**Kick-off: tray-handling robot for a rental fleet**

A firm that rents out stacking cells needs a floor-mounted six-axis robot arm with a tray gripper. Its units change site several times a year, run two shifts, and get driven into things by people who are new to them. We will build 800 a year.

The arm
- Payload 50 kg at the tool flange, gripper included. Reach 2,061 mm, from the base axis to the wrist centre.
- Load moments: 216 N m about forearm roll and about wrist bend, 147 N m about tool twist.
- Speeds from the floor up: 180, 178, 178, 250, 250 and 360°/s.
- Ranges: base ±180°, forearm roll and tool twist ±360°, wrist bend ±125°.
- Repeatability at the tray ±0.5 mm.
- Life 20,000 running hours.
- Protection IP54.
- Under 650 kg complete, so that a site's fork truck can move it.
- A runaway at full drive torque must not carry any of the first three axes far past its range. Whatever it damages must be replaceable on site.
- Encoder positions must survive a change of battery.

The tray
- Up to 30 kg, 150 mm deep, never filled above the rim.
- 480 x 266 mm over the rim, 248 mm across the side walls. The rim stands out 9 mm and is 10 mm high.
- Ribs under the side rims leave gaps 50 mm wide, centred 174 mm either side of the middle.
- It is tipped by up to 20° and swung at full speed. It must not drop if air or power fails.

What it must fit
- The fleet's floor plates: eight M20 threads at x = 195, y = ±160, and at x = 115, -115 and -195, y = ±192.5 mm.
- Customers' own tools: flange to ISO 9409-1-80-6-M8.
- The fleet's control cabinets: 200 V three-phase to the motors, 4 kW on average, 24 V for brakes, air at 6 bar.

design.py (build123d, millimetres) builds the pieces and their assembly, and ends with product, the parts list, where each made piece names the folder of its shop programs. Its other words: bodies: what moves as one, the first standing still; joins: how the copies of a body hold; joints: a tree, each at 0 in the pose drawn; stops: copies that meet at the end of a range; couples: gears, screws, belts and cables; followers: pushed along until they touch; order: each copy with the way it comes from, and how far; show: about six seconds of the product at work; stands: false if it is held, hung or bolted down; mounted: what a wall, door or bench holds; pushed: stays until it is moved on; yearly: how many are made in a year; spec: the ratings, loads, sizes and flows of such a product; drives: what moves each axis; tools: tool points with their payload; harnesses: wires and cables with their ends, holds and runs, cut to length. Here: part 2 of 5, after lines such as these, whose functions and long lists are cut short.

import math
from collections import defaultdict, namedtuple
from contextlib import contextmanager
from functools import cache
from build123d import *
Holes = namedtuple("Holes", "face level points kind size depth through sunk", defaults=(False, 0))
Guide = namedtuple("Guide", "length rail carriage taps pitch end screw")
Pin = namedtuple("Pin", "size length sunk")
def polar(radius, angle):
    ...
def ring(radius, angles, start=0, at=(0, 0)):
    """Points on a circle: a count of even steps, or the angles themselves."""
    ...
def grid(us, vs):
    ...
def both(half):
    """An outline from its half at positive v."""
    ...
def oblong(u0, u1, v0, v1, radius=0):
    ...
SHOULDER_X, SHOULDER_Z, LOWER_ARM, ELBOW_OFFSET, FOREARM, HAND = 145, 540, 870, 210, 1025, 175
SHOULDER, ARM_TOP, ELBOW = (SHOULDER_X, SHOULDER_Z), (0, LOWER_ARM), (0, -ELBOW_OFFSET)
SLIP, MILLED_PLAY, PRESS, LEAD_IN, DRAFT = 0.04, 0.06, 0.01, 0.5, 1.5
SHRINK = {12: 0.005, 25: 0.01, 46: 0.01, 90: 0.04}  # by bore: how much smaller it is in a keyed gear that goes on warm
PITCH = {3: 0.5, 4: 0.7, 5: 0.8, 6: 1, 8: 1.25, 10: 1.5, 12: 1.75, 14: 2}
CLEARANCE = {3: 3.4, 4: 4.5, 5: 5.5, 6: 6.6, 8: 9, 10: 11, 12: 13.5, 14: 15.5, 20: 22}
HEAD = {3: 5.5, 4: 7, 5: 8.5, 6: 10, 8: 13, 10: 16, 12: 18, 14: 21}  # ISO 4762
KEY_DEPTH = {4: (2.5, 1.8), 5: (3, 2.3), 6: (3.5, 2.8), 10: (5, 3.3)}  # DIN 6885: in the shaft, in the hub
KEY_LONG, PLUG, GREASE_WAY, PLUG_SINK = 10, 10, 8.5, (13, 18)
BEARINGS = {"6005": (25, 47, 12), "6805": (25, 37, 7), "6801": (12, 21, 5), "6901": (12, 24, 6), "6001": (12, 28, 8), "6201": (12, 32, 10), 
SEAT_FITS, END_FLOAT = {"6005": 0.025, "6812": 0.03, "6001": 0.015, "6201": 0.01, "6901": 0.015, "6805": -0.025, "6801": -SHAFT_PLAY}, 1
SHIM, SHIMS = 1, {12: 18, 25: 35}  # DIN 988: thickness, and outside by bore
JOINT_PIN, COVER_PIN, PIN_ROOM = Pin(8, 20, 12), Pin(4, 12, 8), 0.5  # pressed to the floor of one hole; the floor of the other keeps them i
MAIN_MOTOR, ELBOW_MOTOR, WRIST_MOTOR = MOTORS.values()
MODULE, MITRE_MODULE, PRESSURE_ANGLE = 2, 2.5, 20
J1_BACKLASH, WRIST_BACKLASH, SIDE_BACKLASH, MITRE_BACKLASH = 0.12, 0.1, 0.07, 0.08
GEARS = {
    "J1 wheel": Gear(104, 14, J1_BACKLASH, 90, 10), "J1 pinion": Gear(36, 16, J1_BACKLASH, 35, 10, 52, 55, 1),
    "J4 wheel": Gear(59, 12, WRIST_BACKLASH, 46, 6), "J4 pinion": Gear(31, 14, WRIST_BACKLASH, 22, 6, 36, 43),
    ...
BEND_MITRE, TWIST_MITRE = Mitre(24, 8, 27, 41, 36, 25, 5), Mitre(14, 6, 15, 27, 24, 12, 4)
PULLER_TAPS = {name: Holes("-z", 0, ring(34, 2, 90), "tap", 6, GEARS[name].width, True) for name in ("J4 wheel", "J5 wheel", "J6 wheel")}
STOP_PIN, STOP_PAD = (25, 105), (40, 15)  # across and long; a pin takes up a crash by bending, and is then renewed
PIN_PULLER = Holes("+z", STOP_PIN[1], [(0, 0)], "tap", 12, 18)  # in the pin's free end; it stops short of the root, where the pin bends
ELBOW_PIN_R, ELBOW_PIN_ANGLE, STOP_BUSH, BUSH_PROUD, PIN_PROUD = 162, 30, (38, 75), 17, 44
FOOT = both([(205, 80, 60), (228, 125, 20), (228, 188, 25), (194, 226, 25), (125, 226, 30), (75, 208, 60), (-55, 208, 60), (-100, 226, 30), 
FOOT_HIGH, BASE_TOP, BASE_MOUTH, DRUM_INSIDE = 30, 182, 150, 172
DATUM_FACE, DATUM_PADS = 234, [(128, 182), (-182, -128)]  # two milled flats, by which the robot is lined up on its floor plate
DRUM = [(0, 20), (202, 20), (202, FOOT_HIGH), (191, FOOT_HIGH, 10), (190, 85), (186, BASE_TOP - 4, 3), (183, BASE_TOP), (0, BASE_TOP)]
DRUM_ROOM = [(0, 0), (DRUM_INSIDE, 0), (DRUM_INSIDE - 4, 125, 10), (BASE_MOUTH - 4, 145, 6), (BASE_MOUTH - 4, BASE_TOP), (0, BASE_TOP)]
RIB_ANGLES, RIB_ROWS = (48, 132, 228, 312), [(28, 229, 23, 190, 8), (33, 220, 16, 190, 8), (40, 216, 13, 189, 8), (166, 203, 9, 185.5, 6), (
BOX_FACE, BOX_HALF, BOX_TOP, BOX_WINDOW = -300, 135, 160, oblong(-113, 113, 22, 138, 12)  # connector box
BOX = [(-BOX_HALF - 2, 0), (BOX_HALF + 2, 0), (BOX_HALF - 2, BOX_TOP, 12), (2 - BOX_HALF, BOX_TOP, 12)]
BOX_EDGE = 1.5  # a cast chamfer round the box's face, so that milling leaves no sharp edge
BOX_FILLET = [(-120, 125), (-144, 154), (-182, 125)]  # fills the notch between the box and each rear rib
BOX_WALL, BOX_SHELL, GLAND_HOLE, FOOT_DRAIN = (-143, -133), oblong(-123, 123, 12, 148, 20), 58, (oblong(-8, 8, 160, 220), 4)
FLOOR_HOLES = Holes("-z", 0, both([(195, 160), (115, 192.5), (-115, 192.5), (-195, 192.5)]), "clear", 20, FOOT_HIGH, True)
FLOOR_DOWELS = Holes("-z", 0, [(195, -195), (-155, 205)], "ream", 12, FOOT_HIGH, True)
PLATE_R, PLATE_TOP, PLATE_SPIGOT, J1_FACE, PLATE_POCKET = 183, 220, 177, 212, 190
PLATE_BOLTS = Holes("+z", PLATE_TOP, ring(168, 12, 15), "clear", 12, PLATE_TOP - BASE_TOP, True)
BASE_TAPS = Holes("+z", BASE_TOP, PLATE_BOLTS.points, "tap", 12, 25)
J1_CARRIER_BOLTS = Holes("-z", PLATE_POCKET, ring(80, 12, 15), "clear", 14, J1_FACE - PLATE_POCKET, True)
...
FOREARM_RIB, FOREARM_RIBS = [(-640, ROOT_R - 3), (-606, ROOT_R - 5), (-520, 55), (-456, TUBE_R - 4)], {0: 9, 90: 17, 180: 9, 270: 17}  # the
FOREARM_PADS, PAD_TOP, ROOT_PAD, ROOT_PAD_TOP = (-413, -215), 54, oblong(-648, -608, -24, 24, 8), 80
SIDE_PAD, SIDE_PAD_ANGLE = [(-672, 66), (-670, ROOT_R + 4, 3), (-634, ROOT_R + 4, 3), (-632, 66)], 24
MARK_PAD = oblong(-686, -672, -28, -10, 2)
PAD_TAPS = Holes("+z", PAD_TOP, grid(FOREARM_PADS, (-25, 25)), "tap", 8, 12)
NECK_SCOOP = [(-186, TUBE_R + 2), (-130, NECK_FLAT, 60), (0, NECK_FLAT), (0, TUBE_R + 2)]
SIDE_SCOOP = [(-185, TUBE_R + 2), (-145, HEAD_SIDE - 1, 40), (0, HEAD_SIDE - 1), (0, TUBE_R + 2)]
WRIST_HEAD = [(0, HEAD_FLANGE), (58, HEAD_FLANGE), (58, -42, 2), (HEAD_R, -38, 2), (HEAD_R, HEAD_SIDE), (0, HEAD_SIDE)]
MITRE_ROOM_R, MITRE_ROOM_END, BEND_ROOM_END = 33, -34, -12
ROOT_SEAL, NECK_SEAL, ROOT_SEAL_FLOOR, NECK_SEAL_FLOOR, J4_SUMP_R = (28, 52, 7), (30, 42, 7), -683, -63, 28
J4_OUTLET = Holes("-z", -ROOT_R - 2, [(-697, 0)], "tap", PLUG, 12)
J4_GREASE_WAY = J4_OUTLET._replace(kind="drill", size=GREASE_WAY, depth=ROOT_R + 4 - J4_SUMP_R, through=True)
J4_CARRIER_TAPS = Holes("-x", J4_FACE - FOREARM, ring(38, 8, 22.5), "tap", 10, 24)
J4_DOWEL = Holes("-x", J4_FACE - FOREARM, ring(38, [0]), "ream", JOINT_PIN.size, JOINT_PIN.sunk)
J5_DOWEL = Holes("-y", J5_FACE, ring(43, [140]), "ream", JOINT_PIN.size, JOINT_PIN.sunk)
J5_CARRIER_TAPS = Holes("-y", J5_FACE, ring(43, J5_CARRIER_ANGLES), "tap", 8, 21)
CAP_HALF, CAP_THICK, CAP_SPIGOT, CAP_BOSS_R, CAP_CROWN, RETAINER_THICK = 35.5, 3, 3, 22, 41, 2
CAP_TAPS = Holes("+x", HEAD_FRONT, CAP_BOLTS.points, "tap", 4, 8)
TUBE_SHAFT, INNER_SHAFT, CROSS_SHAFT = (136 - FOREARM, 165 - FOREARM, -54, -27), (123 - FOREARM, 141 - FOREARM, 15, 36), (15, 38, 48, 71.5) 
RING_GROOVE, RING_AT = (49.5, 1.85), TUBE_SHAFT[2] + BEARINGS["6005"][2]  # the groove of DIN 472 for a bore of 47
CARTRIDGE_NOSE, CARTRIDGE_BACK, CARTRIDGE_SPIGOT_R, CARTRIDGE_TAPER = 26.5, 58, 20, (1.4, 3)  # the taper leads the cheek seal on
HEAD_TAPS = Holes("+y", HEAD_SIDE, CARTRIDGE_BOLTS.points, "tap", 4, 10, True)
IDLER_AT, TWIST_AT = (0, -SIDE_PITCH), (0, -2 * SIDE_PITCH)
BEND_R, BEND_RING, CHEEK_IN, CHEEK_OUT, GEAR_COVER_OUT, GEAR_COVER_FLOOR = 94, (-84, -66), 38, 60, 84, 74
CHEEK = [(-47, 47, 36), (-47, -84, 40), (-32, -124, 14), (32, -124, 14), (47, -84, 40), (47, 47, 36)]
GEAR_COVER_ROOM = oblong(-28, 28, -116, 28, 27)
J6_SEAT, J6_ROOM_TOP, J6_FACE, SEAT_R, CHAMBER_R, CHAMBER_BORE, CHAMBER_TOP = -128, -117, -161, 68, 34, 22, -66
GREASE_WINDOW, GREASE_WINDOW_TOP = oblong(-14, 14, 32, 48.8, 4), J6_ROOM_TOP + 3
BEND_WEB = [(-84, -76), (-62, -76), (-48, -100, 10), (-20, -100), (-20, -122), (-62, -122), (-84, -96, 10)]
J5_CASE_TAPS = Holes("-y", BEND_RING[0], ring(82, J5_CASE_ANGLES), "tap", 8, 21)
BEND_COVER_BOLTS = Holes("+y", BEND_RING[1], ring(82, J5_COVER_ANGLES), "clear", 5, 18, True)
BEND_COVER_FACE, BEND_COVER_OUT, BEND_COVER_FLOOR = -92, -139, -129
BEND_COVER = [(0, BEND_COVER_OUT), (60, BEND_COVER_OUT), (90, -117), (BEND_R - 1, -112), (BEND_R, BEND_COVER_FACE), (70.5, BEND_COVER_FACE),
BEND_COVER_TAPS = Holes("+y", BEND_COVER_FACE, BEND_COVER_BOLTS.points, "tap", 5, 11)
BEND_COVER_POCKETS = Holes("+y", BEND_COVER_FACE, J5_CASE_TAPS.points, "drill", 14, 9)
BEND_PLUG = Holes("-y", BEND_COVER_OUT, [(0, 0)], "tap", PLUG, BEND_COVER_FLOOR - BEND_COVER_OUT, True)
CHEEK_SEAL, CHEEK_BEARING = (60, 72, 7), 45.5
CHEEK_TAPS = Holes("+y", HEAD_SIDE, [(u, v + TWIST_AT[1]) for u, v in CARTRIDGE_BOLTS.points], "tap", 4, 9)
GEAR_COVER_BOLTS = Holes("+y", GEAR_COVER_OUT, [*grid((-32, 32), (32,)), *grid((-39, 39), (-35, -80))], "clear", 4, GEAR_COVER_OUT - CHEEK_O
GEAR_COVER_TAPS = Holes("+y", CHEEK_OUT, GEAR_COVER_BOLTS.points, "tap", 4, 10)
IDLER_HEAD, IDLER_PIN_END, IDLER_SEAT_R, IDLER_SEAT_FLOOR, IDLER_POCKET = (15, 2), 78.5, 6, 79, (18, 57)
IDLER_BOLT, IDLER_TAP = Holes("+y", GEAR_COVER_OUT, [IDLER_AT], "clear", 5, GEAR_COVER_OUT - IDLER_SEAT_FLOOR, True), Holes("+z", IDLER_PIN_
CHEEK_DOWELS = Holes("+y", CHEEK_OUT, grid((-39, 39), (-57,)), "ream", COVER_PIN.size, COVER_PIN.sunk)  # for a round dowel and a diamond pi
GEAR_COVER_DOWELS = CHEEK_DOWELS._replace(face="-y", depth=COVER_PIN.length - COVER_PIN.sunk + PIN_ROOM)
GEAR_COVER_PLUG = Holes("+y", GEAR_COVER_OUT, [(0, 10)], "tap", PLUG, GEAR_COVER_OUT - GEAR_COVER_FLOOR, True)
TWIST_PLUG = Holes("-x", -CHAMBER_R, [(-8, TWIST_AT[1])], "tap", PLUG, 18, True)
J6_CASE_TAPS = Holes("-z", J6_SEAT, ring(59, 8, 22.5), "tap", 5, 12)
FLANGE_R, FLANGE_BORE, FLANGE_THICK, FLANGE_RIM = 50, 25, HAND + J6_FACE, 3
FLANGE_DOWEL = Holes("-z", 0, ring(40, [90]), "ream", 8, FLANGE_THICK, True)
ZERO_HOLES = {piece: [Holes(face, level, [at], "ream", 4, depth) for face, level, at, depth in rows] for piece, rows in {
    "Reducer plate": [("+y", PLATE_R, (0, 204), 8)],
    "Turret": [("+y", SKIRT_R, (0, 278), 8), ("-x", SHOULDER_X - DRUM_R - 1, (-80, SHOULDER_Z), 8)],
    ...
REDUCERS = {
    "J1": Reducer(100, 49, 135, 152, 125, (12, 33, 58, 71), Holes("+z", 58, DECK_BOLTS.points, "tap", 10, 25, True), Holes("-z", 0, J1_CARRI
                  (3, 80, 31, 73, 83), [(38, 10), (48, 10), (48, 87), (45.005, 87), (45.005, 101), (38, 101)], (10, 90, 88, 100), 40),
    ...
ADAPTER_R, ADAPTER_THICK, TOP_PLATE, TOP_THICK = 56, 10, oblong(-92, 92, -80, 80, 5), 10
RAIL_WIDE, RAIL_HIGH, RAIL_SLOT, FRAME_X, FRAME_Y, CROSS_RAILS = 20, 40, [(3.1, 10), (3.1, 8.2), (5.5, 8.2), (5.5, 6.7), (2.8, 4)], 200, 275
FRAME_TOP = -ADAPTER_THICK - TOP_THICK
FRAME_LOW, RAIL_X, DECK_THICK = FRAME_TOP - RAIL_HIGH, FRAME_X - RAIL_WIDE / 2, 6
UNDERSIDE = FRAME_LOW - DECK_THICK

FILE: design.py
TOOL_PIN_LONG = 30  # from a floor in the top plate, through adapter and flange, to just short of the J6 carrier
TOOL_PIN = Pin(FLANGE_DOWEL.size, TOOL_PIN_LONG, TOOL_PIN_LONG - FLANGE_THICK + PIN_ROOM)
TOP_DOWEL = Holes("+z", -ADAPTER_THICK, FLANGE_DOWEL.points, "ream", TOOL_PIN.size, TOOL_PIN.sunk - ADAPTER_THICK)
TOP_BOLTS = Holes("+z", -ADAPTER_THICK, grid((-72, -24, 24, 72), CROSS_RAILS[1:3]), "clear", 5, TOP_THICK, True, 5.5)
RAIL_BOLTS = Holes("+x", RAIL_WIDE / 2, grid(CROSS_RAILS, (-10, 10)), "clear", 5, RAIL_WIDE, True, 6)
RAIL_TAPS = [Holes(face, way * (FRAME_X - RAIL_WIDE), grid((0,), (-10, 10)), "tap", 5, 13) for face, way in (("+y", 1), ("-y", -1))]
FRAME_WINDOWS = [oblong(-178, -125, -253, -84, 6), oblong(-95, -44, -130, -84, 6), oblong(-95, -30, -253, -155, 6), oblong(-140, 140, -56, 56, 6), oblong(-148, 148, 84, 246, 6)]
FRAME_BOLTS = Holes("-z", UNDERSIDE, [*grid((-RAIL_X, RAIL_X), (-215, -40, 200))], "clear", 5, DECK_THICK, True, 1.5)
JAW_THICK, JAW_HALF, JAW_BAR, JAW_TIP, FINGER_WIDE, JAW_SLOTS, JAW_SLOT_WIDE = 10, 198, 36, -165, 48, [(48, 72), (123, 48)], 15
# Steel ledges close under the tray's rim, between its ribs, and carry it; the rubber pads on them only meet its walls
MOVING_JAW_Y, MOVING_JAW_TOP, JAW_TRAVEL, JAW_GRIP, PAD, LEDGE_THICK = 8, -77, (-10, 165), -5, (46, 28, 2), 8
LEDGE_Z, LEDGE_TAPS = JAW_TIP + PAD[1] / 2 + 1, Holes("+z", LEDGE_THICK, grid((-15, 15), (-7, 7)), "tap", 4, LEDGE_THICK, True)
# A lip above each ledge holds the tray down without air; the slot between them is 3 higher than the rim
LIP, RIM_SLOT = (28, 14), 13
LIP_Z, LIP_TAPS = LEDGE_Z + PAD[1] / 2 + RIM_SLOT + LIP[1] / 2, LEDGE_TAPS._replace(points=grid((-8, 8), (0,)))
GUSSET, GUSSET_X, GUSSET_THICK = [(-265, UNDERSIDE), (-225, UNDERSIDE), (-225, -78, 3), (-251, -116, 3), (-265, -116)], 193.5, 8
GUSSET_TAPS = [Holes("+z", UNDERSIDE, grid((0,), (-247, -233)), "tap", 4, 9), Holes("-y", JAW_THICK - FRAME_Y, grid((0,), (-84, -106)), "tap", 4, 8)]
JAW_NOTCH = (20, 14)  # lets the moving jaw pass the sensors
FINGER_X = JAW_HALF - FINGER_WIDE / 2
FINGER_SLOT, FINGER_SLOTS = (10, 22), grid((-FINGER_X - 10, -FINGER_X + 10, FINGER_X - 10, FINGER_X + 10), (-93,))
JAW_BOLTS = Holes("+z", FRAME_LOW, grid((-FINGER_X + 10, -91.5, 91.5, FINGER_X - 10), (JAW_THICK / 2 - FRAME_Y,)), "clear", 4, DECK_THICK, True, 4)
# Ball guides of sizes 15 and 12, with long carriages
GUIDES = {"Jaw": Guide(270, (15, 10), (32, 58.8, 16), grid((-12.5, 12.5), (-12.5, 12.5)), 40, 15, 10), "Lift": Guide(170, (12, 8), (27, 45.4, 13), grid((-10, 10), (-10, 10)), 25, 10, 8)}
JAW_WAY, LIFT_WAY = GUIDES.values()
WAY_X, WAY_START, RAIL_CAP, PEG_GRIP = 162, 2, 3, 0.1
BLOCK, YOKE = (34, 60, 20), (288, 20, 25)  # between carriage and jaw; the bar that stiffens the jaw and takes the rod's pull
BLOCK_BOLTS = Holes("-z", -BLOCK[2], JAW_WAY.taps, "clear", 3, BLOCK[2], True, 4)
BLOCK_TAPS = Holes("-y", -BLOCK[1] / 2, grid((-5, 5), (-7,)), "tap", 4, 8)
CYLINDER, CYLINDER_BORE, CYLINDER_Y, ROD_Z, JOINT_LONG, JOINT_R = (52, 220), 40, -264, UNDERSIDE - 26, 28, 11  # stroke 175
ROD_LOCK = (24, 22)  # the cartridge before the cylinder: across and long
CYLINDER_PORTS, LOCK_PORT, LIFTER_PORTS = (CYLINDER_Y + 17, CYLINDER_Y + 202), CYLINDER_Y + 212, (87, 153)
CYLINDER_BOLTS = Holes("+z", FRAME_LOW, grid((-19, 19), (CYLINDER_Y + 27, CYLINDER_Y + 168)), "clear", 5, DECK_THICK, True)
VALVES, VALVES_AT, VALVE_PORT = (70, 60, 30), (105, -150), 4
# ports: the side of the terminal, and the place along it
VALVE_PORTS = {"open": ("-y", -30), "close": ("-y", -21), "air": ("-y", -11), "bus": ("-y", 2), "far": ("-y", 15), "near": ("-y", 28), "distance": ("-x", -20), "release": ("-x", 16), "up": ("+x", 8), "down": ("+x", 20)}
CLIP_BORE, CLIP_HIGH, CLIP_EAR, CLIP_REACH = 9, 6.5, 3, 12
CLIP_TAP = Holes("+y", TUBE_R + 2, [(-215, -CLIP_REACH / 2)], "tap", 4, 7)
WRIST_CLIP_TAP = Holes("+y", GEAR_COVER_OUT, [(-CLIP_REACH, -90)], "tap", 4, 6)
TOOL_CLIP_TAPS = Holes("+z", -ADAPTER_THICK, [(-40, 54), (72, 25), (72, -50)], "tap", 4, TOP_THICK, True)
VALVE_BOLTS = Holes("-z", UNDERSIDE, grid((VALVES_AT[0] - 25, VALVES_AT[0] + 25), (VALVES_AT[1],)), "clear", 4, DECK_THICK, True)
HOSE_WAY = oblong(28, 150, -248, -222, 8)
END_BLOCK, END_BLOCK_AT = (60, 10, 40), (5, 261)
END_BOLTS = Holes("+z", FRAME_LOW, grid((END_BLOCK_AT[0] - 20, END_BLOCK_AT[0] + 20), END_BLOCK_AT[1:]), "clear", 4, DECK_THICK, True, 4)
# The flag's finger switches one sensor within 2.5 of the grip on a tray, and the other at the open end. A jaw that closes on nothing runs past the first,
# and one that stalls on the rim stops short of it: the robot lifts only if the signal stays on once the pressure switch has closed. Each sensor is set along a slot
FINGER_Y, FINGER_HALF, FINGER_TOP, FLAG_TOP, FLAG_LOW = 90, 2, -74, -86, -99
FLAG = [(35, FLAG_LOW, 2), (FINGER_Y + FINGER_HALF, FLAG_LOW, 4), (FINGER_Y + FINGER_HALF, FINGER_TOP, 1), (FINGER_Y - FINGER_HALF, FINGER_TOP, 1), (FINGER_Y - FINGER_HALF, FLAG_TOP, 2), (35, FLAG_TOP, 2)]
SWITCH, SWITCH_FOOT, SWITCH_EYE, SWITCH_SLOT = (12, 12, 18), (12, 5), (5, 12), (CLEARANCE[5], 30)  # the screw's distance and the foot's height; the sensing face across, and its height
SWITCHES_AT = grid((RAIL_X,), (FINGER_Y + JAW_GRIP, FINGER_Y + JAW_TRAVEL[1]))
SWITCH_BOLTS = Holes("-z", UNDERSIDE - SWITCH_FOOT[1], [(x, y - SWITCH_FOOT[0]) for x, y in SWITCHES_AT], "clear", 5, SWITCH_FOOT[1] + DECK_THICK, True)
SENSOR, SENSOR_AT = (58, 22, 48), (72, CROSS_RAILS[0])
SHELF, SHELF_WINDOW, SHELF_THICK = oblong(100, FRAME_X, 60, FRAME_Y, 4), oblong(116, 170, 100, 245, 8), 8
SHELF_BOLTS = Holes("+z", FRAME_TOP + SHELF_THICK, grid((RAIL_X,), (88, 256)), "clear", 5, SHELF_THICK, True, 3.5)
UPRIGHT, UPRIGHT_THICK, UPRIGHT_SLOTS, UPRIGHT_SLOT = (116, 236, 76), 8, grid((176,), (20, 39, 58)), (84, 9)
UPRIGHT_BOLTS = Holes("+x", FRAME_X, grid(range(131, 222, 30), (FRAME_TOP + SHELF_THICK / 2,)), "clear", 4, UPRIGHT_THICK, True)
UPRIGHT_HOLES = Holes("+x", FRAME_X, grid((UPRIGHT[0] + 7, UPRIGHT[1] - 7), (UPRIGHT[2] - 8,)), "drill", 5, UPRIGHT_THICK, True)
MAST_THICK, MAST_Y, MAST_HALF, MAST_TOP = 8, -186, 28, 216
MAST = [(-270, FRAME_LOW, 3), (-120, FRAME_LOW, 3), (-120, FRAME_TOP, 3), (MAST_Y + MAST_HALF, FRAME_TOP, 5), (MAST_Y + MAST_HALF, MAST_TOP, 3), (MAST_Y - MAST_HALF, MAST_TOP, 3), (MAST_Y - MAST_HALF, 168), (-256, 66), (-270, 66, 3)]
MAST_WINDOW = [(-256, -8, 4), (MAST_Y - MAST_HALF, -8, 4), (MAST_Y - MAST_HALF, 146, 2), (-256, 44, 4)]
MAST_FACE = FRAME_X + MAST_THICK
MAST_BOLTS = Holes("+x", MAST_FACE, [(-240, FRAME_TOP - 10), (-135, FRAME_TOP - 10), (-225, FRAME_TOP - 30), (-145, FRAME_TOP - 30)], "clear", 5, MAST_THICK, True, 3.5)
LIFT_START, LIFT_CARRIAGE, LIFT_TRAVEL, SLIDE_THICK, SLIDE_HALF, SLIDE_LOW, SLIDE_TOP = 0, 100, 60, 8, 18, -64, 125
SLIDE_BACK = MAST_FACE + LIFT_WAY.carriage[2]
SLIDE_FACE = SLIDE_BACK + SLIDE_THICK
LIFTER_X, LIFTER_SIDE, LIFTER_ENDS, HEAD_BLOCK = 256, 28, (46, 166), (270, 14, 174, 212)  # the block's reach, half width, underside and top
ROD_LUG = (266, 14, 18, 38)  # the rod drives the presser down onto the tray's rim
LIFTER_MOUNT = [(MAST_FACE, -8), (226, -8, 3), (226, 84, 3), (248, 84), (268, 96, 3), (268, 118, 3), (250, 120, 3), (250, 168, 3), (MAST_FACE, 168)]
MOUNT_THICK, MOUNT_Y, MOUNT_SLOT = 8, MAST_Y - MAST_HALF, oblong(216, 224, 108, 148, 4)
MOUNT_BOLTS = Holes("-x", FRAME_X, grid((MOUNT_Y + 5,), (100, 155)), "clear", 4, MAST_THICK, True)
LIFTER_BOLTS = Holes("-y", MOUNT_Y + 1, grid((LIFTER_X - 7, LIFTER_X + 7), (106,)), "clear", 4, MOUNT_THICK, True)
HEAD_BOLTS = Holes("+x", HEAD_BLOCK[0], grid((MAST_Y - 7, MAST_Y + 7), (184, 202)), "clear", 5, HEAD_BLOCK[0] - MAST_FACE, True, 9.5)
LUG_BOLTS = Holes("+x", ROD_LUG[0], grid((MAST_Y - 8, MAST_Y + 8), (25,)), "clear", 4, ROD_LUG[0] - SLIDE_FACE, True, 9)
PRESSER = (SLIDE_BACK - 2, 249, 75, 20)  # back, front, half length, height
PRESSER_BOLTS = Holes("-z", SLIDE_LOW - PRESSER[3], grid((SLIDE_BACK + SLIDE_THICK / 2,), (MAST_Y - 10, MAST_Y + 10)), "clear", 4, PRESSER[3], True, 8)


# ======== Features

def plane(axis, level=0):
    """Sketch plane square to an axis: u, v are y, z across x; x, z across y; x, y across z."""
    return {"x": Plane.YZ.offset(level), "y": Plane.XZ.offset(-level), "z": Plane.XY.offset(level)}[axis[-1]]


def way(face):
    return Vector(*[float(a == face[-1]) for a in "xyz"]) * (-1 if face[0] == "-" else 1)


def seat(face, level=0, at=(0, 0), turn=0):
    """A place on a face: z looks out of it, x lies at the angle turn from u toward v."""
    on = plane(face, level)
    return Plane(on.from_local_coords(at), plane(face).from_local_coords(polar(1, turn)), way(face)).location


def outline(points):
    """A face from corners (u, v) or (u, v, radius)."""
    stops = []
    for before, corner, after in zip(points[-1:] + points[:-1], points, points[1:] + points[:1]):
        here, radius = Vector(corner[:2]), corner[2] if len(corner) > 2 else 0
        a, b = (Vector(before[:2]) - here).normalized(), (Vector(after[:2]) - here).normalized()
        half = math.radians(a.get_angle(b)) / 2
        reach = radius / math.tan(half)
        stops.append([here + a * reach, here + (a + b).normalized() * (radius / math.sin(half) - radius), here + b * reach] if radius else [here])
    edges = []
    for stop, following in zip(stops, stops[1:] + stops[:1]):
        if len(stop) > 1:
            edges.append(Edge.make_three_point_arc(*stop))
        if (stop[-1] - following[0]).length > 1e-6:
            edges.append(Edge.make_line(stop[-1], following[0]))
    return Face(Wire(edges))


def wrapped(circles):
    """Corners of the outline that lies round circles (u, v, radius), given anticlockwise."""
    normals = [math.atan2(a[0] - b[0], b[1] - a[1]) + math.asin((a[2] - b[2]) / math.dist(a[:2], b[:2])) for a, b in zip(circles, circles[1:] + circles[:1])]
    turns = [(m, (n - m) % math.tau / 2) for m, n in zip(normals[-1:] + normals[:-1], normals)]
    return [(u + r * math.cos(m + half) / math.cos(half), v + r * math.sin(m + half) / math.cos(half), r) for (u, v, r), (m, half) in zip(circles, turns)]


def prism(axis, points, start, end, mode=Mode.ADD, draft=0, turn=0):
    face = plane(axis, start) * outline(points).rotate(Axis.Z, turn)
    heading = way(axis) * math.copysign(1, end - start)
    return extrude(face if face.normal_at().dot(heading) > 0 else -face, abs(end - start), taper=draft, mode=mode)


def turned(axis, profile, at=(0, 0), mode=Mode.ADD):
    """Revolves a profile of (radius, level) or (radius, level, corner radius)."""
    on = Plane(seat("+" + axis, 0, at, 200))
    return revolve(Plane(on.origin, on.x_dir, -on.y_dir) * outline(profile), Axis(on.origin, on.z_dir), mode=mode)


def disc(axis, radius, start, end, at=(0, 0), mode=Mode.ADD, inside=0):
    return turned(axis, oblong(inside, radius, start, end), at, mode)


def bore(axis, radius, mouth, floor, at=(0, 0)):
    """A seat with its lead-in."""
    lead = math.copysign(LEAD_IN, floor - mouth)
    turned(axis, [(0, mouth), (radius + LEAD_IN, mouth), (radius, mouth + lead), (radius, floor), (0, floor)], at, Mode.SUBTRACT)


def milled(radius):
    return radius + MILLED_PLAY / 2


def bearing_seat(number):
    return (BEARINGS[number][1] - SEAT_FITS[number]) / 2


def spigot(axis, radius, root, tip, at=(0, 0), play=SLIP):
    """A pilot for a seat of that radius, with its clearance and lead-in."""
    radius, lead = radius - play / 2, math.copysign(LEAD_IN, tip - root)
    turned(axis, [(0, root), (radius, root), (radius, tip - lead), (radius - LEAD_IN, tip), (0, tip)], at)


def hole_size(row):
    return CLEARANCE[row.size] if row.kind == "clear" else row.size


def pilot(row):
    """Diameter and full depth of the drill that opens a hole."""
    if row.kind == "tap":
        return round(row.size - PITCH[row.size] + 0.01, 1), row.depth + 2 * PITCH[row.size]
    return row.size - 0.2 if row.kind == "ream" else hole_size(row), row.depth


def drill(*rows):
    for row in rows:
        radius, (core, deep) = hole_size(row) / 2, pilot(row)
        mouth = [(HEAD[row.size] / 2 + 0.5, 0), (HEAD[row.size] / 2 + 0.5, -row.sunk), (radius, -row.sunk)] if row.sunk else [(radius, 0)]
        step = [(core / 2, -row.depth), (core / 2, -deep)] if deep > row.depth else []
        point_angle = 118 if row.size in (GREASE_WAY, PLUG_SINK[0]) else 140
        tip = [(0, -row.depth)] if row.through or row.kind == "ream" else [*step, (0, -deep - core / 2 / math.tan(math.radians(point_angle / 2)))]
        tool = Solid.revolve(Plane.XZ * outline([(0, 0), *mouth, (radius, -row.depth), *tip]), 360, Axis.Z)
        with Locations(*[seat(row.face, row.level, p) for p in row.points]):
            add(tool, mode=Mode.SUBTRACT)


def tapped(row, depth, through=False):
    """The threads that lie behind a row of clearance holes."""
    return Holes(row.face, row.level + (row.depth if row.face[0] == "-" else -row.depth), row.points, "tap", row.size, depth, through)


def moved(points, by):
    return [(u + by[0], v + by[1], *rest) for u, v, *rest in points]


def folded(line, thick, radius):
    """The edge view of a bent sheet that lies to the left of a line of corners."""
    ways = [(Vector(b) - Vector(a)).normalized() for a, b in zip(line, line[1:])]
    near, far = [], []
    for point, a, b in zip(line, ways[:1] + ways, ways + ways[-1:]):
        across, left = Vector(-(a + b).Y, (a + b).X) * (thick / (1 + a.dot(b))), a.cross(b).Z
        radii = (radius + thick, radius) if left > 0 else (radius, radius + thick) if left < 0 else (0, 0)
        near.append((*point, radii[0]))
        far.append((point[0] + across.X, point[1] + across.Y, radii[1]))
    return near + far[::-1]


def clamp_taps(face, level, clamp, thick):
    return Holes(face, level, ring(CLAMP_SPAN, 2, clamp[1], clamp[0]), "tap", 4, thick, True)


def eased(rows, step=24):
    """Rows at even steps on curves that pass through the given ones without overshoot."""
    rates = [[(q - p) / (b[0] - a[0]) for p, q in zip(a, b)] for a, b in zip(rows, rows[1:])]
    slopes = [rates[0], *([2 * p * q / (p + q) if p * q > 0 else 0 for p, q in zip(a, b)] for a, b in zip(rates, rates[1:])), rates[-1]]
    out = []
    for high in range(rows[0][0], rows[-1][0] + 1, step):
        k = max(i for i, row in enumerate(rows[:-1]) if row[0] <= high)
        span = rows[k + 1][0] - rows[k][0]
        t = (high - rows[k][0]) / span
        out.append([(1 + 2 * t) * (1 - t) ** 2 * a + t * (1 - t) ** 2 * span * p + t * t * (3 - 2 * t) * b + t * t * (t - 1) * span * q for a, b, p, q in zip(rows[k], rows[k + 1], slopes[k], slopes[k + 1])])
    return out


# ======== Castings

def rib_section(reach, half, root, blend):
    """A round-nosed rib whose flanks run out into the drum."""
    return both([(reach, half, min(half - 2, reach - root - blend - 1)), (root, half + 1, blend), (root - 4, half + 15), (175, half + 15)])


def datum_pads(stock=0):
    for start, end in DATUM_PADS:
        loft([plane("z", -stock) * outline(oblong(DATUM_FACE - 16, DATUM_FACE + stock, start, end)), plane("z", FOOT_HIGH) * outline(oblong(DATUM_FACE - 16, DATUM_FACE + 0.7 * stock, start + 1, end - 1))])


def connector_box(stock=0):
    with BuildPart() as box:
        prism("x", BOX, BOX_FACE - stock, -100)
        chamfer(box.faces().sort_by(Axis.X)[0].edges().sort_by(Axis.Z)[1:], BOX_EDGE + stock)
    return box.part


@cache
def base_skin():
    with BuildPart() as skin:
        prism("z", FOOT, 0, FOOT_HIGH, draft=DRAFT)
        turned("z", DRUM)
        for angle in RIB_ANGLES:
            loft([plane("z", z) * outline(rib_section(*sizes)).rotate(Axis.Z, angle) for z, *sizes in RIB_ROWS], ruled=True)
        datum_pads()
        add(connector_box())
        for side in (-1, 1):
            prism("z", [(x, side * y) for x, y in BOX_FILLET[::side]], FOOT_HIGH - 2, BOX_TOP - 12, draft=DRAFT)
    return skin.part


@cache
def base_rooms():
    # What the cores leave hollow
    with BuildPart() as rooms:
        turned("z", DRUM_ROOM)
        prism("x", BOX_SHELL, BOX_FACE, BOX_WALL[1], Mode.SUBTRACT)
        prism("x", BOX_WINDOW, BOX_FACE, BOX_WALL[0])
        disc("x", GLAND_HOLE / 2, *BOX_WALL, GLAND_AT)
    return rooms.part


@cache
def make_base():
    with BuildPart() as base:
        add(base_skin())
        add(base_rooms(), mode=Mode.SUBTRACT)
        bore("z", BASE_MOUTH, BASE_TOP, PLATE_SPIGOT - 1)
        prism("z", FOOT_DRAIN[0], 0, FOOT_DRAIN[1], Mode.SUBTRACT)
        drill(FLOOR_HOLES, FLOOR_DOWELS, BASE_TAPS, PANEL_TAPS, *BASE_EARTHS)
    return base.part


@cache
def make_reducer_plate():
    with BuildPart() as plate:
        turned("z", [(0, BASE_TOP), (PLATE_R, BASE_TOP), (PLATE_R - 1, PLATE_TOP), (0, PLATE_TOP)])
        spigot("z", BASE_MOUTH - MILLED_PLAY, BASE_TOP, PLATE_SPIGOT)
        bore("z", REDUCERS["J1"].carrier, PLATE_TOP, J1_FACE)
        disc("z", REDUCERS["J1"].carrier, PLATE_SPIGOT, PLATE_POCKET, mode=Mode.SUBTRACT)
        bore("z", TUBE_D / 2, PLATE_POCKET, J1_FACE)
        drill(PLATE_BOLTS, J1_CARRIER_BOLTS, TUBE_TAPS, PLATE_DOWEL, J1_OUTLET, *J1_GREASE_WAYS, *ZERO_HOLES["Reducer plate"])
    return plate.part


def motor_pad(top):
    half = MAIN_MOTOR.side / 2 + 3
    prism("z", moved(oblong(-half, half, -half, half, 24), (math.hypot(*J1_MOTOR_AT), 0)), SKIRT_LOW, top, draft=DRAFT, turn=J1_MOTOR_ANGLE)


def turret_deck():
    outer, inner, beyond = FORK_X + FORK_HALF, FORK_X - FORK_HALF, FORK_Y + 20
    with BuildPart() as deck:
        prism("z", both([(outer, beyond, 10), (inner, beyond, 10), (inner, DECK_Y, 10), (-inner, DECK_Y, 10), (-inner, beyond, 10), (-outer, beyond, 10)]), SKIRT_LOW, DECK, draft=DRAFT)
        fillet(deck.edges().group_by(Axis.Z)[-1], DECK_BLEND)
        prism("z", oblong(-beyond, beyond, -FORK_Y, FORK_Y), SKIRT_LOW, DECK, Mode.INTERSECT)
        turned("z", SKIRT)
        fillet(deck.edges(Select.NEW).filter_by_position(Axis.Z, SKIRT_LOW + 1, DECK - 1).filter_by_position(Axis.X, -FORK_X, FORK_X), DECK_BLEND)
    return deck.part

@cache
def turret_skin():
    with BuildPart() as skin:
        # Shoulder drum on its wall, with the cradle under the motor
        turned("y", [(0, WALL_NEAR), (DRUM_R, WALL_NEAR, 5), (DRUM_R, CRADLE_END), (0, CRADLE_END)], SHOULDER)
        prism("y", WALL_FOOT, WALL_NEAR, CRADLE_END)
        prism("x", CRADLE_CUT, -60, 340, Mode.SUBTRACT)
        prism("z", [(-60, WALL_FAR), (55, WALL_FAR, 10), (55, 100), (-60, 100)], 280, 600, Mode.SUBTRACT)
        disc("y", BOSS_R, J2_MOTOR_FACE, CRADLE_END, SHOULDER, Mode.SUBTRACT)
        disc("y", BOSS_R, WALL_FAR, J2_MOTOR_FACE, SHOULDER)
        for horn in STOP_HORNS:
            prism("y", horn, WALL_NEAR, WALL_NEAR + HORN_THICK)
        prism("y", STOP_EAR, -62, -42)
        # Skirt, deck, fork pads and lugs
        add(turret_deck())
        turned("z", FOOT_RIB, FOOT_RIB_AT)
        for side in (-1, 1):
            prism("z", LUG, SKIRT_LOW, SKIRT_TOP - 6, draft=3, turn=side * LUG_ANGLE)
        revolve(Plane.XZ.rotated((0, 0, -18)) * outline([(120, 280), (SKIRT_R - 1, 280), (SKIRT_R - 3, 352, 12), (120, 372)]), Axis.Z, 56)
        prism("z", BRACKET_PAD, SKIRT_LOW, DECK, draft=DRAFT)
        motor_pad(J1_MOTOR_FACE)
        on_wall = skin.edges().filter_by_position(Axis.Y, WALL_NEAR - 0.1, WALL_NEAR + 0.1)
        fillet(on_wall.filter_by_position(Axis.Z, SKIRT_TOP, FOOT_RIB[-1][1]).filter_by_position(Axis.X, 0, STOP_CIRCLE), DECK_BLEND)
    return skin.part


def turret_rooms(mode=Mode.SUBTRACT):
    # What the cores leave hollow
    turned("z", [(0, SKIRT_LOW), (GEAR_ROOM_R + 2, SKIRT_LOW), (GEAR_ROOM_R, GEAR_ROOM_TOP, 4), (CABLE_WAY_R, GEAR_ROOM_TOP), (CABLE_WAY_R, 440, 38), (0, 440)], mode=mode)
    turned("z", [(0, PINION_FLOOR), (PINION_ROOM_R, PINION_FLOOR, 4), (PINION_ROOM_R + 2, J1_MOTOR_FACE), (0, J1_MOTOR_FACE)], J1_MOTOR_AT, mode)
    beside_pin = Plane.XZ.rotated((0, 0, STOP_BOSS_ANGLE))
    revolve(beside_pin * outline([(164, SKIRT_LOW), (208, SKIRT_LOW), (206, 280, 8), (166, 280, 8)]), Axis.Z, 360 - 2 * STOP_BOSS_ANGLE, mode=mode)
    revolve(beside_pin * outline([(166, 270), (206, 270), (204, 334, 10), (168, 334, 10)]), Axis.Z, 23, mode=mode)
    turned("y", [(0, WALL_NEAR), (RECESS_R, WALL_NEAR), (RECESS_R - 2, RECESS_FLOOR, 4), (J2_SHAFT_ROOM_R, RECESS_FLOOR), (J2_SHAFT_ROOM_R, J2_MOTOR_FACE), (0, J2_MOTOR_FACE)], SHOULDER, mode)
    prism("y", CRADLE_ROOM, WALL_NEAR + 22, CRADLE_END + 70, mode)


@cache
def make_turret():
    with BuildPart() as turret:
        add(turret_skin())
        turret_rooms()
        disc("z", REDUCERS["J1"].flange + 3, SKIRT_LOW, J1_SEAT, mode=Mode.SUBTRACT)
        bore("z", REDUCERS["J1"].spigot, J1_SEAT, J1_SPIGOT_TOP)
        bore("z", TUBE_SEAL[1] / 2, GEAR_ROOM_TOP, GEAR_ROOM_TOP + TUBE_SEAL[2])
        bore("z", MAIN_MOTOR.spigot / 2, J1_MOTOR_FACE, J1_MOTOR_FACE - 5, J1_MOTOR_AT)
        bore("y", REDUCERS["J2"].carrier, RECESS_FLOOR, J2_FACE, SHOULDER)
        bore("y", MAIN_MOTOR.spigot / 2, J2_MOTOR_FACE, J2_MOTOR_FACE - 5, SHOULDER)
        drill(DECK_BOLTS, J1_MOTOR_TAPS, J2_MOTOR_TAPS, J2_CARRIER_BOLTS, BRACKET_TAPS, tapped(POST_BOLTS, 12), *FORK_TAPS, *TURRET_PLUGS, J2_GREASE_WAY, STOP_PIN_SEAT, *ZERO_HOLES["Turret"])
    return turret.part


def beam_section(high, outer, inner, half, outer_r, inner_r, wall=0):
    """Both broad faces lean away from the parting at x = 0."""
    outer, inner, half = outer + wall, inner - wall, half - wall
    lean, outer_r, inner_r = half * math.tan(math.radians(1.1)), max(outer_r - wall, 6), max(inner_r - wall, 6)
    return plane("z", high) * outline([(0, outer), (half, outer + lean, outer_r), (half, inner - lean, inner_r), (0, inner), (-half, inner - lean, inner_r), (-half, outer + lean, outer_r)])


def neck_pocket():
    with BuildPart() as pocket:
        prism("y", NECK_POCKET, -290, TOP_OUT)
        fillet(pocket.edges().group_by(Axis.Y)[-1], NECK_BLEND)
    return pocket.part


@cache
def lower_arm_skin():
    with BuildPart() as skin:
        loft([beam_section(*row) for row in NECK])
        prism("y", PIN_LUG, HATCH_FACE - 4, PIN_LUG_FACE)
        turned("y", PIN_LUG_BEVEL, ARM_TOP, Mode.SUBTRACT)
        add(neck_pocket(), mode=Mode.SUBTRACT)
        fillet(skin.edges(Select.NEW), NECK_RIM)
        turned("y", ELBOW_HUB, ARM_TOP)
        add([disc("y", NOTCH_R + 2, TOP_OUT - 20, TOP_IN - 14, at, Mode.PRIVATE) for at in ELBOW_NOTCHES], mode=Mode.SUBTRACT)
        turned("x", [(0, J3_OUTLET.level), (OUTLET_BOSS_R - 1, J3_OUTLET.level), (OUTLET_BOSS_R, J3_OUTLET.level + 20), (0, J3_OUTLET.level + 20)], *J3_OUTLET.points)
        turned("y", SHOULDER_HUB)
        add([disc("y", NOTCH_R, HUB_OUT - 1, NOTCH_FLOOR, at, Mode.PRIVATE) for at in SHOULDER_NOTCHES], mode=Mode.SUBTRACT)
        loft([beam_section(*row) for row in HAUNCH])
        for shape, reach in ARM_LUGS:
            prism("x", shape, math.copysign(70, reach), reach, draft=DRAFT)
        for face, high, _ in CABLE_PLATES:
            prism("y", oblong(-SHIELD_TAB_HALF + 6, SHIELD_TAB_HALF - 6, high - 12, high + SHIELD_TAB, 4), face + 8, face)
        prism("y", HATCH, HATCH_FACE - 12, HATCH_FACE)
        prism("x", PAD_LUG, -LUG_HALF, LUG_HALF)
        loft([beam_section(*row) for row in eased(BEAM)])
    return skin.part


def lower_arm_rooms(mode=Mode.SUBTRACT):
    # What the cores leave hollow
    loft([beam_section(*row, ARM_WALL) for row in eased(BEAM) if ARM_ROOM[0] <= row[0] <= ARM_ROOM[1]], mode=mode)
    for at in ARM_WINDOWS:
        disc("y", ARM_WINDOW_R, HATCH_FACE - 30, HATCH_FACE, at, mode)
    turned("y", [(0, HUB_IN), (CUP_R - 3, HUB_IN), (CUP_R - 3, CUP_SEAT), (CUP_R + 3, CUP_SEAT), (CUP_R + 2, -164, 4), (112, CUP_FLOOR, 8), (0, CUP_FLOOR)], mode=mode)


@cache
def make_lower_arm():
    with BuildPart() as arm:
        add(lower_arm_skin())
        lower_arm_rooms()
        bore("y", CUP_R, HUB_IN, CUP_SEAT)
        bore("y", REDUCERS["J3"].carrier, TOP_IN, J3_FACE, ARM_TOP)
        disc("y", J3_SUMP_R, J3_FACE, J3_SUMP_FLOOR, ARM_TOP, Mode.SUBTRACT)
        drill(J2_CASE_TAPS, J3_CARRIER_TAPS, HATCH_TAPS, *SHIELD_TAPS, HUB_PLUGS, J3_OUTLET, *J3_GREASE_WAYS, *STOP_PAD_TAPS, *ZERO_HOLES["Lower arm"])
    return arm.part


def gear_case():
    return wrapped([(*WRIST_MOTOR_AT[j], LOBE_R[j]) for j in LOBE_R])


def elbow_keel():
    with BuildPart() as keel:
        loft([plane("z", z) * outline(oblong(*sides, 7)) for z, *sides in ELBOW_KEEL], ruled=True)
        prism("z", KEEL_POCKET, ELBOW_KEEL[0][0], ELBOW_KEEL[-1][0], Mode.SUBTRACT)
    return keel.part


@cache
def elbow_skin():
    with BuildPart() as skin:
        prism("x", gear_case(), CASE_REAR, CASE_FRONT)
        fillet(skin.faces().sort_by(Axis.X)[-1].edges(), 2)
        turned("x", NOSE)
        turned("y", [(0, RING_NEAR), (RING_R - 1, RING_NEAR), (RING_R + 1, RING_FAR), (0, RING_FAR)], ELBOW)
        loft([plane("y", side) * outline(corners) for side, corners in ELBOW_WEB.items()], ruled=True)
        add(elbow_keel())
        prism("x", NOSE_STRIP, CASE_FRONT - 2, NOSE_END)
        prism("y", GUIDE_PAD, -125, GUIDE_PAD_FACE, draft=DRAFT)
        prism("y", ARM_PAD, ARM_PAD_FACE + CLAMP_ARM_TAPS.depth, ARM_PAD_FACE)
        prism("x", COVER_WEB, CASE_FLOOR - 2, CASE_FRONT)
        prism("y", RING_EAR, RING_FAR, RING_NEAR + 3, draft=DRAFT)
        prism("x", NOSE_EAR, NOSE_EAR_TAP.level - NOSE_EAR_TAP.depth, NOSE_EAR_TAP.level)
        for at in CASE_PLUGS.points:
            turned("x", PLUG_BOSS, at)
    return skin.part


def elbow_rooms(mode=Mode.SUBTRACT):
    # What the cores leave hollow
    turned("x", [(0, CASE_REAR), (WHEEL_ROOM_R, CASE_REAR), (WHEEL_ROOM_R - 1, CASE_FLOOR, 3), (SLEEVE_ROOM_R, CASE_FLOOR), (52, J4_SEAT + 2), (NOSE_BORE - 2, J4_SEAT + 2), (NOSE_BORE - 2, NOSE_END), (0, NOSE_END)], mode=mode)
    for joint, at in WRIST_MOTOR_AT.items():
        turned("x", [(0, CASE_REAR), (PINION_WAY_R[joint] + 1, CASE_REAR), (PINION_WAY_R[joint], CASE_FLOOR, 3), (0, CASE_FLOOR)], at, mode)
    disc("y", RING_BORE - 2, RING_NEAR, RING_FAR, ELBOW, mode)


@cache
def make_elbow_housing():
    with BuildPart() as housing:
        add(elbow_skin())
        elbow_rooms()
        bore("x", NOSE_BORE, NOSE_END, J4_SEAT)
        disc("x", SCREW_FLOOR_R, CASE_FLOOR - 4, SCREW_FLOOR, mode=Mode.SUBTRACT)
        bore("y", milled(RING_BORE), RING_NEAR, RING_FAR, ELBOW)
        turned("y", [(0, RING_FAR), (RING_BORE + RING_LEAD_IN * math.tan(math.radians(30)), RING_FAR), (RING_BORE, RING_FAR - RING_LEAD_IN), (0, RING_FAR - RING_LEAD_IN)], ELBOW, Mode.SUBTRACT)
        drill(J3_CASE_TAPS, J3_FLANGE_TAPS, MOTOR_PLATE_TAPS, CASE_DOWELS, J4_CASE_BOLTS, CASE_PLUGS, FRONT_TAPS, GUIDE_TAPS, CLAMP_ARM_TAPS, NOSE_EAR_TAP, BUSH_SEAT, *ZERO_HOLES["Elbow housing"])
    return housing.part


def elbow_flange_skin(stock=0):
    half = ELBOW_MOTOR.side / 2 + 2
    turned("y", [(0, RING_FAR), (RING_R, RING_FAR), (RING_R - 1, J3_FLANGE_BACK, 2), (0, J3_FLANGE_BACK)], ELBOW)
    prism("y", moved(oblong(-half, half, -half, half, 14), ELBOW), J3_FLANGE_BACK, J3_MOTOR_FACE + stock, draft=DRAFT)


@cache
def make_elbow_flange():
    inside, outside = FLANGE_SKIRT
    with BuildPart() as flange:
        elbow_flange_skin()
        spigot("y", outside, RING_FAR, SKIRT_END, ELBOW, 0)
        disc("y", RING_BORE, *SKIRT_GROOVE[1:], ELBOW, Mode.SUBTRACT, SKIRT_GROOVE[0])
        turned("y", [(0, SKIRT_END), (inside + 1, SKIRT_END), (inside, J3_FLANGE_FLOOR, 4), (0, J3_FLANGE_FLOOR)], ELBOW, Mode.SUBTRACT)
        bore("y", J3_REGISTER[0], SKIRT_END, REGISTER_FLOOR, ELBOW)
        bore("y", ELBOW_MOTOR.spigot / 2, J3_MOTOR_FACE, J3_FLANGE_FLOOR, ELBOW)
        drill(J3_FLANGE_BOLTS, J3_MOTOR_TAPS, J3_PLUGS)
    return flange.part


@cache
def make_motor_plate():
    with BuildPart() as plate:
        prism("x", MOTOR_PLATE, MOTOR_FACE, CASE_REAR)
        for joint, at in WRIST_MOTOR_AT.items():
            bore("x", WRIST_MOTOR.spigot / 2, MOTOR_FACE, MOTOR_FACE + 7, at)
            disc("x", PINION_WAY_R[joint], MOTOR_FACE, CASE_REAR, at, Mode.SUBTRACT)
        for at in CASE_DOWELS.points:
            bore("x", CASE_DOWELS.size / 2, MOTOR_FACE, CASE_REAR, at)
        drill(MOTOR_PLATE_BOLTS, WRIST_MOTOR_TAPS)
    return plate.part


@cache
def forearm_skin():
    with BuildPart() as skin:
        turned("x", FOREARM_SKIN)
        for side in (-1, 1):
            prism("y", [(x, side * z, *r) for x, z, *r in NECK_SCOOP], -TUBE_R, TUBE_R, Mode.SUBTRACT)
            prism("z", ROOT_PAD, side * 55, side * ROOT_PAD_TOP, draft=5)
            revolve(Plane.XY.rotated((90 - 90 * side - SIDE_PAD_ANGLE / 2, 0, 0)) * outline(SIDE_PAD), Axis.X, SIDE_PAD_ANGLE)
        prism("z", MARK_PAD, ROOT_R - 8, ROOT_R, draft=5)
        for angle, half in FOREARM_RIBS.items():
            loft([plane("x", x) * outline(both([(crest, half, 5), (crest - 24, half + 12)])).rotate(Axis.Z, angle) for x, crest in FOREARM_RIB], ruled=True)
        prism("z", SIDE_SCOOP, -TUBE_R, TUBE_R, Mode.SUBTRACT)
        for x in FOREARM_PADS:
            loft([plane("z", 12) * outline(oblong(x - 52, x + 42, -41, 41, 5)), plane("z", PAD_TOP) * outline(oblong(x - 11, x + 11, -35, 35, 5))])
        prism("y", moved(oblong(-8, 8, -6, 18, 3), *CLIP_TAP.points), CLIP_TAP.level - 6, CLIP_TAP.level)
        turned("y", WRIST_HEAD)
        prism("z", oblong(HEAD_FRONT, 70, -CAP_HALF - 1.5, 50), -60, 60, Mode.SUBTRACT)
    return skin.part


@cache
def make_forearm():
    with BuildPart() as forearm:
        add(forearm_skin())
        turned("x", FOREARM_ROOM, mode=Mode.SUBTRACT)
        bore("x", REDUCERS["J4"].carrier, ROOT_FACE, J4_FACE - FOREARM)
        bore("x", J4_SUMP_R, J4_FACE - FOREARM, ROOT_SEAL_FLOOR - ROOT_SEAL[2])
        bore("x", ROOT_SEAL[1] / 2, ROOT_SEAL_FLOOR - ROOT_SEAL[2], ROOT_SEAL_FLOOR)
        bore("x", MITRE_ROOM_R, HEAD_FRONT, MITRE_ROOM_END)
        bore("x", bearing_seat("6005"), MITRE_ROOM_END, TUBE_SHAFT[2])
        bore("x", NECK_SEAL[1] / 2, TUBE_SHAFT[2], NECK_SEAL_FLOOR)
        disc("x", RING_GROOVE[0] / 2, RING_AT, RING_AT + RING_GROOVE[1], mode=Mode.SUBTRACT)
        bore("y", REDUCERS["J5"].carrier, HEAD_FLANGE, J5_FACE)
        disc("y", MITRE_ROOM_R - 0.5, J5_FACE, BEND_ROOM_END, mode=Mode.SUBTRACT)
        bore("y", CARTRIDGE_SPIGOT_R, HEAD_SIDE, 20)
        drill(J4_CARRIER_TAPS, J5_CARRIER_TAPS, CAP_TAPS, HEAD_TAPS, PAD_TAPS, CLIP_TAP, J4_DOWEL, J5_DOWEL, J4_OUTLET, J4_GREASE_WAY, *ZERO_HOLES["Forearm"])
    return forearm.part


@cache
def wrist_skin():
    with BuildPart() as skin:
        disc("y", BEND_R, *BEND_RING)
        prism("x", BEND_WEB, -34, 34)
        turned("z", [(0, J6_SEAT), (SEAT_R, J6_SEAT), (SEAT_R, -110, 5), (40, -102), (0, -102)])
        turned("y", [(0, -32), (CHAMBER_R, -32, 14), (CHAMBER_R, CHEEK_IN), (0, CHEEK_IN)], TWIST_AT)
        prism("y", CHEEK, CHEEK_IN, CHEEK_OUT)
        prism("x", oblong(CHEEK_OUT, 80, J6_SEAT, -90), -50, 50, Mode.SUBTRACT)
    return skin.part


@cache
def make_wrist_housing():
    with BuildPart() as housing:
        add(wrist_skin())
        bore("y", milled(REDUCERS["J5"].body), *BEND_RING)
        bore("y", bearing_seat("6812"), CHEEK_OUT, CHEEK_BEARING)
        bore("y", CHEEK_SEAL[1] / 2, CHEEK_BEARING, CHEEK_IN)
        disc("y", BEARINGS["6812"][0] / 2 + 0.5, HEAD_SIDE, CHEEK_OUT, TWIST_AT, Mode.SUBTRACT)
        bore("y", CARTRIDGE_SPIGOT_R, HEAD_SIDE, 0, TWIST_AT)
        disc("y", *IDLER_POCKET, CHEEK_OUT, IDLER_AT, Mode.SUBTRACT)
        bore("z", REDUCERS["J6"].spigot, J6_SEAT, J6_ROOM_TOP)
        disc("z", CHAMBER_BORE, J6_ROOM_TOP, CHAMBER_TOP, mode=Mode.SUBTRACT)
        prism("z", GREASE_WINDOW, J6_ROOM_TOP, GREASE_WINDOW_TOP, Mode.SUBTRACT)
        drill(J5_CASE_TAPS, BEND_COVER_BOLTS, CHEEK_TAPS, GEAR_COVER_TAPS, CHEEK_DOWELS, TWIST_PLUG, J6_CASE_TAPS, *ZERO_HOLES["Wrist housing"])
    return housing.part


@cache
def make_bend_cover():
    with BuildPart() as cover:
        turned("y", BEND_COVER)
        bore("y", milled(REDUCERS["J5"].spigot), BEND_COVER_FACE, BEND_COVER[7][1])
        drill(BEND_COVER_TAPS, BEND_COVER_POCKETS, BEND_PLUG)
    return cover.part

@cache
def make_gear_cover():
    with BuildPart() as cover:
        prism("y", CHEEK, CHEEK_OUT, GEAR_COVER_OUT)
        chamfer(cover.faces().sort_by(Axis.Y)[-1].edges(), 2)
        prism("y", GEAR_COVER_ROOM, CHEEK_OUT, GEAR_COVER_FLOOR, Mode.SUBTRACT)
        bore("y", IDLER_SEAT_R, GEAR_COVER_FLOOR, IDLER_SEAT_FLOOR, IDLER_AT)
        drill(GEAR_COVER_BOLTS, GEAR_COVER_DOWELS, GEAR_COVER_PLUG, WRIST_CLIP_TAP, IDLER_BOLT)
        sink = 1.12 * IDLER_BOLT.size  # ISO 10642
        turned("y", [(0, GEAR_COVER_OUT), (sink, GEAR_COVER_OUT), (0, GEAR_COVER_OUT - sink)], IDLER_AT, Mode.SUBTRACT)
    return cover.part


# ======== End stops

LEVER_EYE = Holes("+z", LEVER_THICK, [(0, 0)], "ream", PIVOT[0], LEVER_THICK, True)


@cache
def make_stop_pin():
    with BuildPart() as pin:
        disc("z", (STOP_PIN[0] + PRESS) / 2, 0, STOP_PIN[1])
        chamfer(pin.edges().filter_by(GeomType.CIRCLE), 1)
        drill(PIN_PULLER)
    return pin.part


@cache
def make_stop_bush():
    with BuildPart() as bush:
        disc("z", (STOP_BUSH[0] + 6 * PRESS) / 2, 0, STOP_BUSH[1], inside=STOP_PIN[0] / 2)
        chamfer(bush.edges().filter_by(GeomType.CIRCLE), LEAD_IN)
    return bush.part


def lever_flank(side, along, off=LEVER_HALF):
    """A point beside the lever's middle line, when it is swung to that side."""
    return ring(off, [side * (LEVER_SWING + 90)], at=ring(along, [side * LEVER_SWING], at=LEVER_AT)[0])[0]


@cache
def make_stop_block():
    top = STOP_FLOOR + LEVER_THICK
    with BuildPart() as block:
        prism("z", STOP_BLOCK, PLATE_TOP, STOP_FLOOR)
        prism("z", [(min(x, STOP_CHEEKS), y) for x, y, _ in STOP_BLOCK], STOP_FLOOR, top)
        prism("z", [(min(x, LEVER_AT[0]), y) for x, y, _ in STOP_BLOCK], top - STOP_RELIEF, top, Mode.SUBTRACT)
        prism("z", [lever_flank(1, 0), lever_flank(1, LEVER_LONG), lever_flank(-1, LEVER_LONG), lever_flank(-1, 0)], STOP_FLOOR, top, Mode.SUBTRACT)
        disc("z", LEVER_HALF + 3, STOP_FLOOR, top, LEVER_AT, Mode.SUBTRACT)
        drill(STOP_BOLTS, STOP_DOWEL, PIVOT_TAP)
    return block.part


@cache
def make_stop_lever():
    with BuildPart() as lever:
        prism("z", oblong(-LEVER_HALF, LEVER_LONG + LEVER_HALF, -LEVER_HALF, LEVER_HALF, LEVER_HALF), 0, LEVER_THICK)
        drill(LEVER_EYE)
    return lever.part


# ======== Gears and shafts

def half_tooth(teeth, module, radius, backlash):
    """Half the angle that an involute tooth takes up at a radius."""
    pitch_r = module * teeth / 2
    roll = lambda r: (lambda a: math.tan(a) - a)(math.acos(min(pitch_r * math.cos(math.radians(PRESSURE_ANGLE)) / r, 1)))
    return math.degrees((math.pi * module / 2 - backlash) / (2 * pitch_r) + roll(pitch_r) - roll(radius))


def spur_face(teeth, backlash):
    radii = [MODULE * (teeth / 2 + rise) for rise in (-1.25, -0.7, -0.2, 0.4, 1)]
    edges = []
    for k in range(teeth):
        rising, falling, following = ([polar(r, 360 * n / teeth + side * half_tooth(teeth, MODULE, r, backlash)) for r in radii] for n, side in ((k, -1), (k, 1), (k + 1, -1)))
        edges += [Edge.make_spline(rising), Edge.make_line(rising[-1], falling[-1]), Edge.make_spline(falling[::-1]), Edge.make_line(falling[0], following[0])]
    return Face(Wire(edges))


def hub_bore(size):
    return size - SHRINK.get(size, 0)


def keyed_bore(size, key, start, end):
    radius = hub_bore(size) / 2
    turned("z", [(0, start), (radius + 0.3, start), (radius, start + 0.3), (radius, end - 0.3), (radius + 0.3, end), (0, end)], mode=Mode.SUBTRACT)
    if key:
        prism("z", oblong(0, size / 2 + KEY_DEPTH[key][1], -key / 2, key / 2), start, end, Mode.SUBTRACT)


@cache
def spur_gear(name):
    """The hub from z = 0, then the teeth and the nose; a tooth and the keyway lie toward +x."""
    gear = GEARS[name]
    end = gear.hub_long + gear.width + gear.nose
    with BuildPart() as wheel:
        extrude(plane("z", gear.hub_long) * spur_face(gear.teeth, gear.backlash), gear.width, (0, 0, 1))
        if gear.hub:
            disc("z", gear.hub / 2, 0, end)
        keyed_bore(gear.bore, gear.key, 0, end)
        if name in PULLER_TAPS:
            drill(PULLER_TAPS[name])
    return wheel.part


def make_j1_wheel():
    return spur_gear("J1 wheel")


def make_j1_pinion():
    return spur_gear("J1 pinion")


def make_j4_wheel():
    return spur_gear("J4 wheel")


def make_j4_pinion():
    return spur_gear("J4 pinion")


def make_j5_wheel():
    return spur_gear("J5 wheel")


def make_j5_pinion():
    return spur_gear("J5 pinion")


def make_j6_wheel():
    return spur_gear("J6 wheel")


def make_j6_pinion():
    return spur_gear("J6 pinion")


def make_side_gear():
    return spur_gear("Side gear")


@cache
def make_idler():
    wide = BEARINGS["6901"][2]
    with BuildPart() as idler:
        add(spur_gear("Idler"))
        bore("z", bearing_seat("6901"), 0, wide)
        bore("z", bearing_seat("6901"), 2 * wide + SHIM, wide + SHIM)
    return idler.part


@cache
def make_idler_pin():
    radius = IDLER_SEAT_R - PRESS / 2
    with BuildPart() as pin:
        disc("z", IDLER_HEAD[0] / 2, CHEEK_OUT - IDLER_HEAD[1], CHEEK_OUT)
        turned("z", [(0, CHEEK_OUT), (radius, CHEEK_OUT), (radius, IDLER_PIN_END - LEAD_IN), (radius - LEAD_IN, IDLER_PIN_END), (0, IDLER_PIN_END)])
        drill(IDLER_TAP)
    return pin.part


def on_cone(mitre, rise, inward=0):
    """Radius and level of a point that stands rise above the pitch cone, inward from the heel."""
    pitch_r = MITRE_MODULE * mitre.teeth / 2
    scale = 1 - inward / (pitch_r * math.sqrt(2))
    return scale * (pitch_r + rise / math.sqrt(2)), -scale * (pitch_r - rise / math.sqrt(2))


def mitre_blank(mitre):
    tip, root = 0.8 * MITRE_MODULE, -1.05 * MITRE_MODULE  # stub teeth
    toe, rim = on_cone(mitre, tip, mitre.face), on_cone(mitre, root - 2)
    return [(0, -mitre.front), (toe[0] - mitre.front - toe[1], -mitre.front), toe, on_cone(mitre, tip), rim, (mitre.hub / 2, rim[1]), (mitre.hub / 2, -mitre.back), (0, -mitre.back)]


def mitre_gap(mitre, inward):
    """The section of the tooth gap that lies toward +x."""
    teeth, flank = mitre.teeth * math.sqrt(2), []
    for rise in (-1.05, -0.4, 0, 0.4, 0.8, 1.3):
        radius, level = on_cone(mitre, rise * MITRE_MODULE, inward)
        flank.append((*polar(radius, 180 / mitre.teeth - math.sqrt(2) * half_tooth(teeth, MITRE_MODULE, MITRE_MODULE * (teeth / 2 + rise), MITRE_BACKLASH)), level))
    return [*[(x, -y, z) for x, y, z in flank[::-1]], *flank]


@cache
def mitre_gear(mitre):
    with BuildPart() as wheel:
        turned("z", mitre_blank(mitre))
        gap = Solid.make_loft([Wire.make_polygon(mitre_gap(mitre, inward)) for inward in (-1.5, mitre.face + 0.4)], ruled=True)
        with PolarLocations(0, mitre.teeth, 180 / mitre.teeth):
            add(gap, mode=Mode.SUBTRACT)
        keyed_bore(mitre.bore, mitre.key, -mitre.back, -mitre.front)
    return wheel.part


def make_bend_mitre():
    return mitre_gear(BEND_MITRE)


def make_twist_mitre():
    return mitre_gear(TWIST_MITRE)


def journal(size, end, shoulder, body_d, taper=0, tight=PRESS):
    """The profile of a shaft's end, from its axis to its body."""
    radius, inward = (size + tight) / 2, math.copysign(1, shoulder - end)
    lead = [(body_d / 2 - taper / 5, shoulder)] if taper else []
    return [(0, end), (radius - LEAD_IN, end), (radius, end + inward * LEAD_IN), (radius, shoulder), *lead, (body_d / 2, shoulder + inward * taper)]


def key_seat(key, seat_d, level):
    prism("x", oblong(-key / 2, key / 2, level - KEY_LONG / 2, level + KEY_LONG / 2, key / 2), seat_d / 2 - KEY_DEPTH[key][0], seat_d, Mode.SUBTRACT)
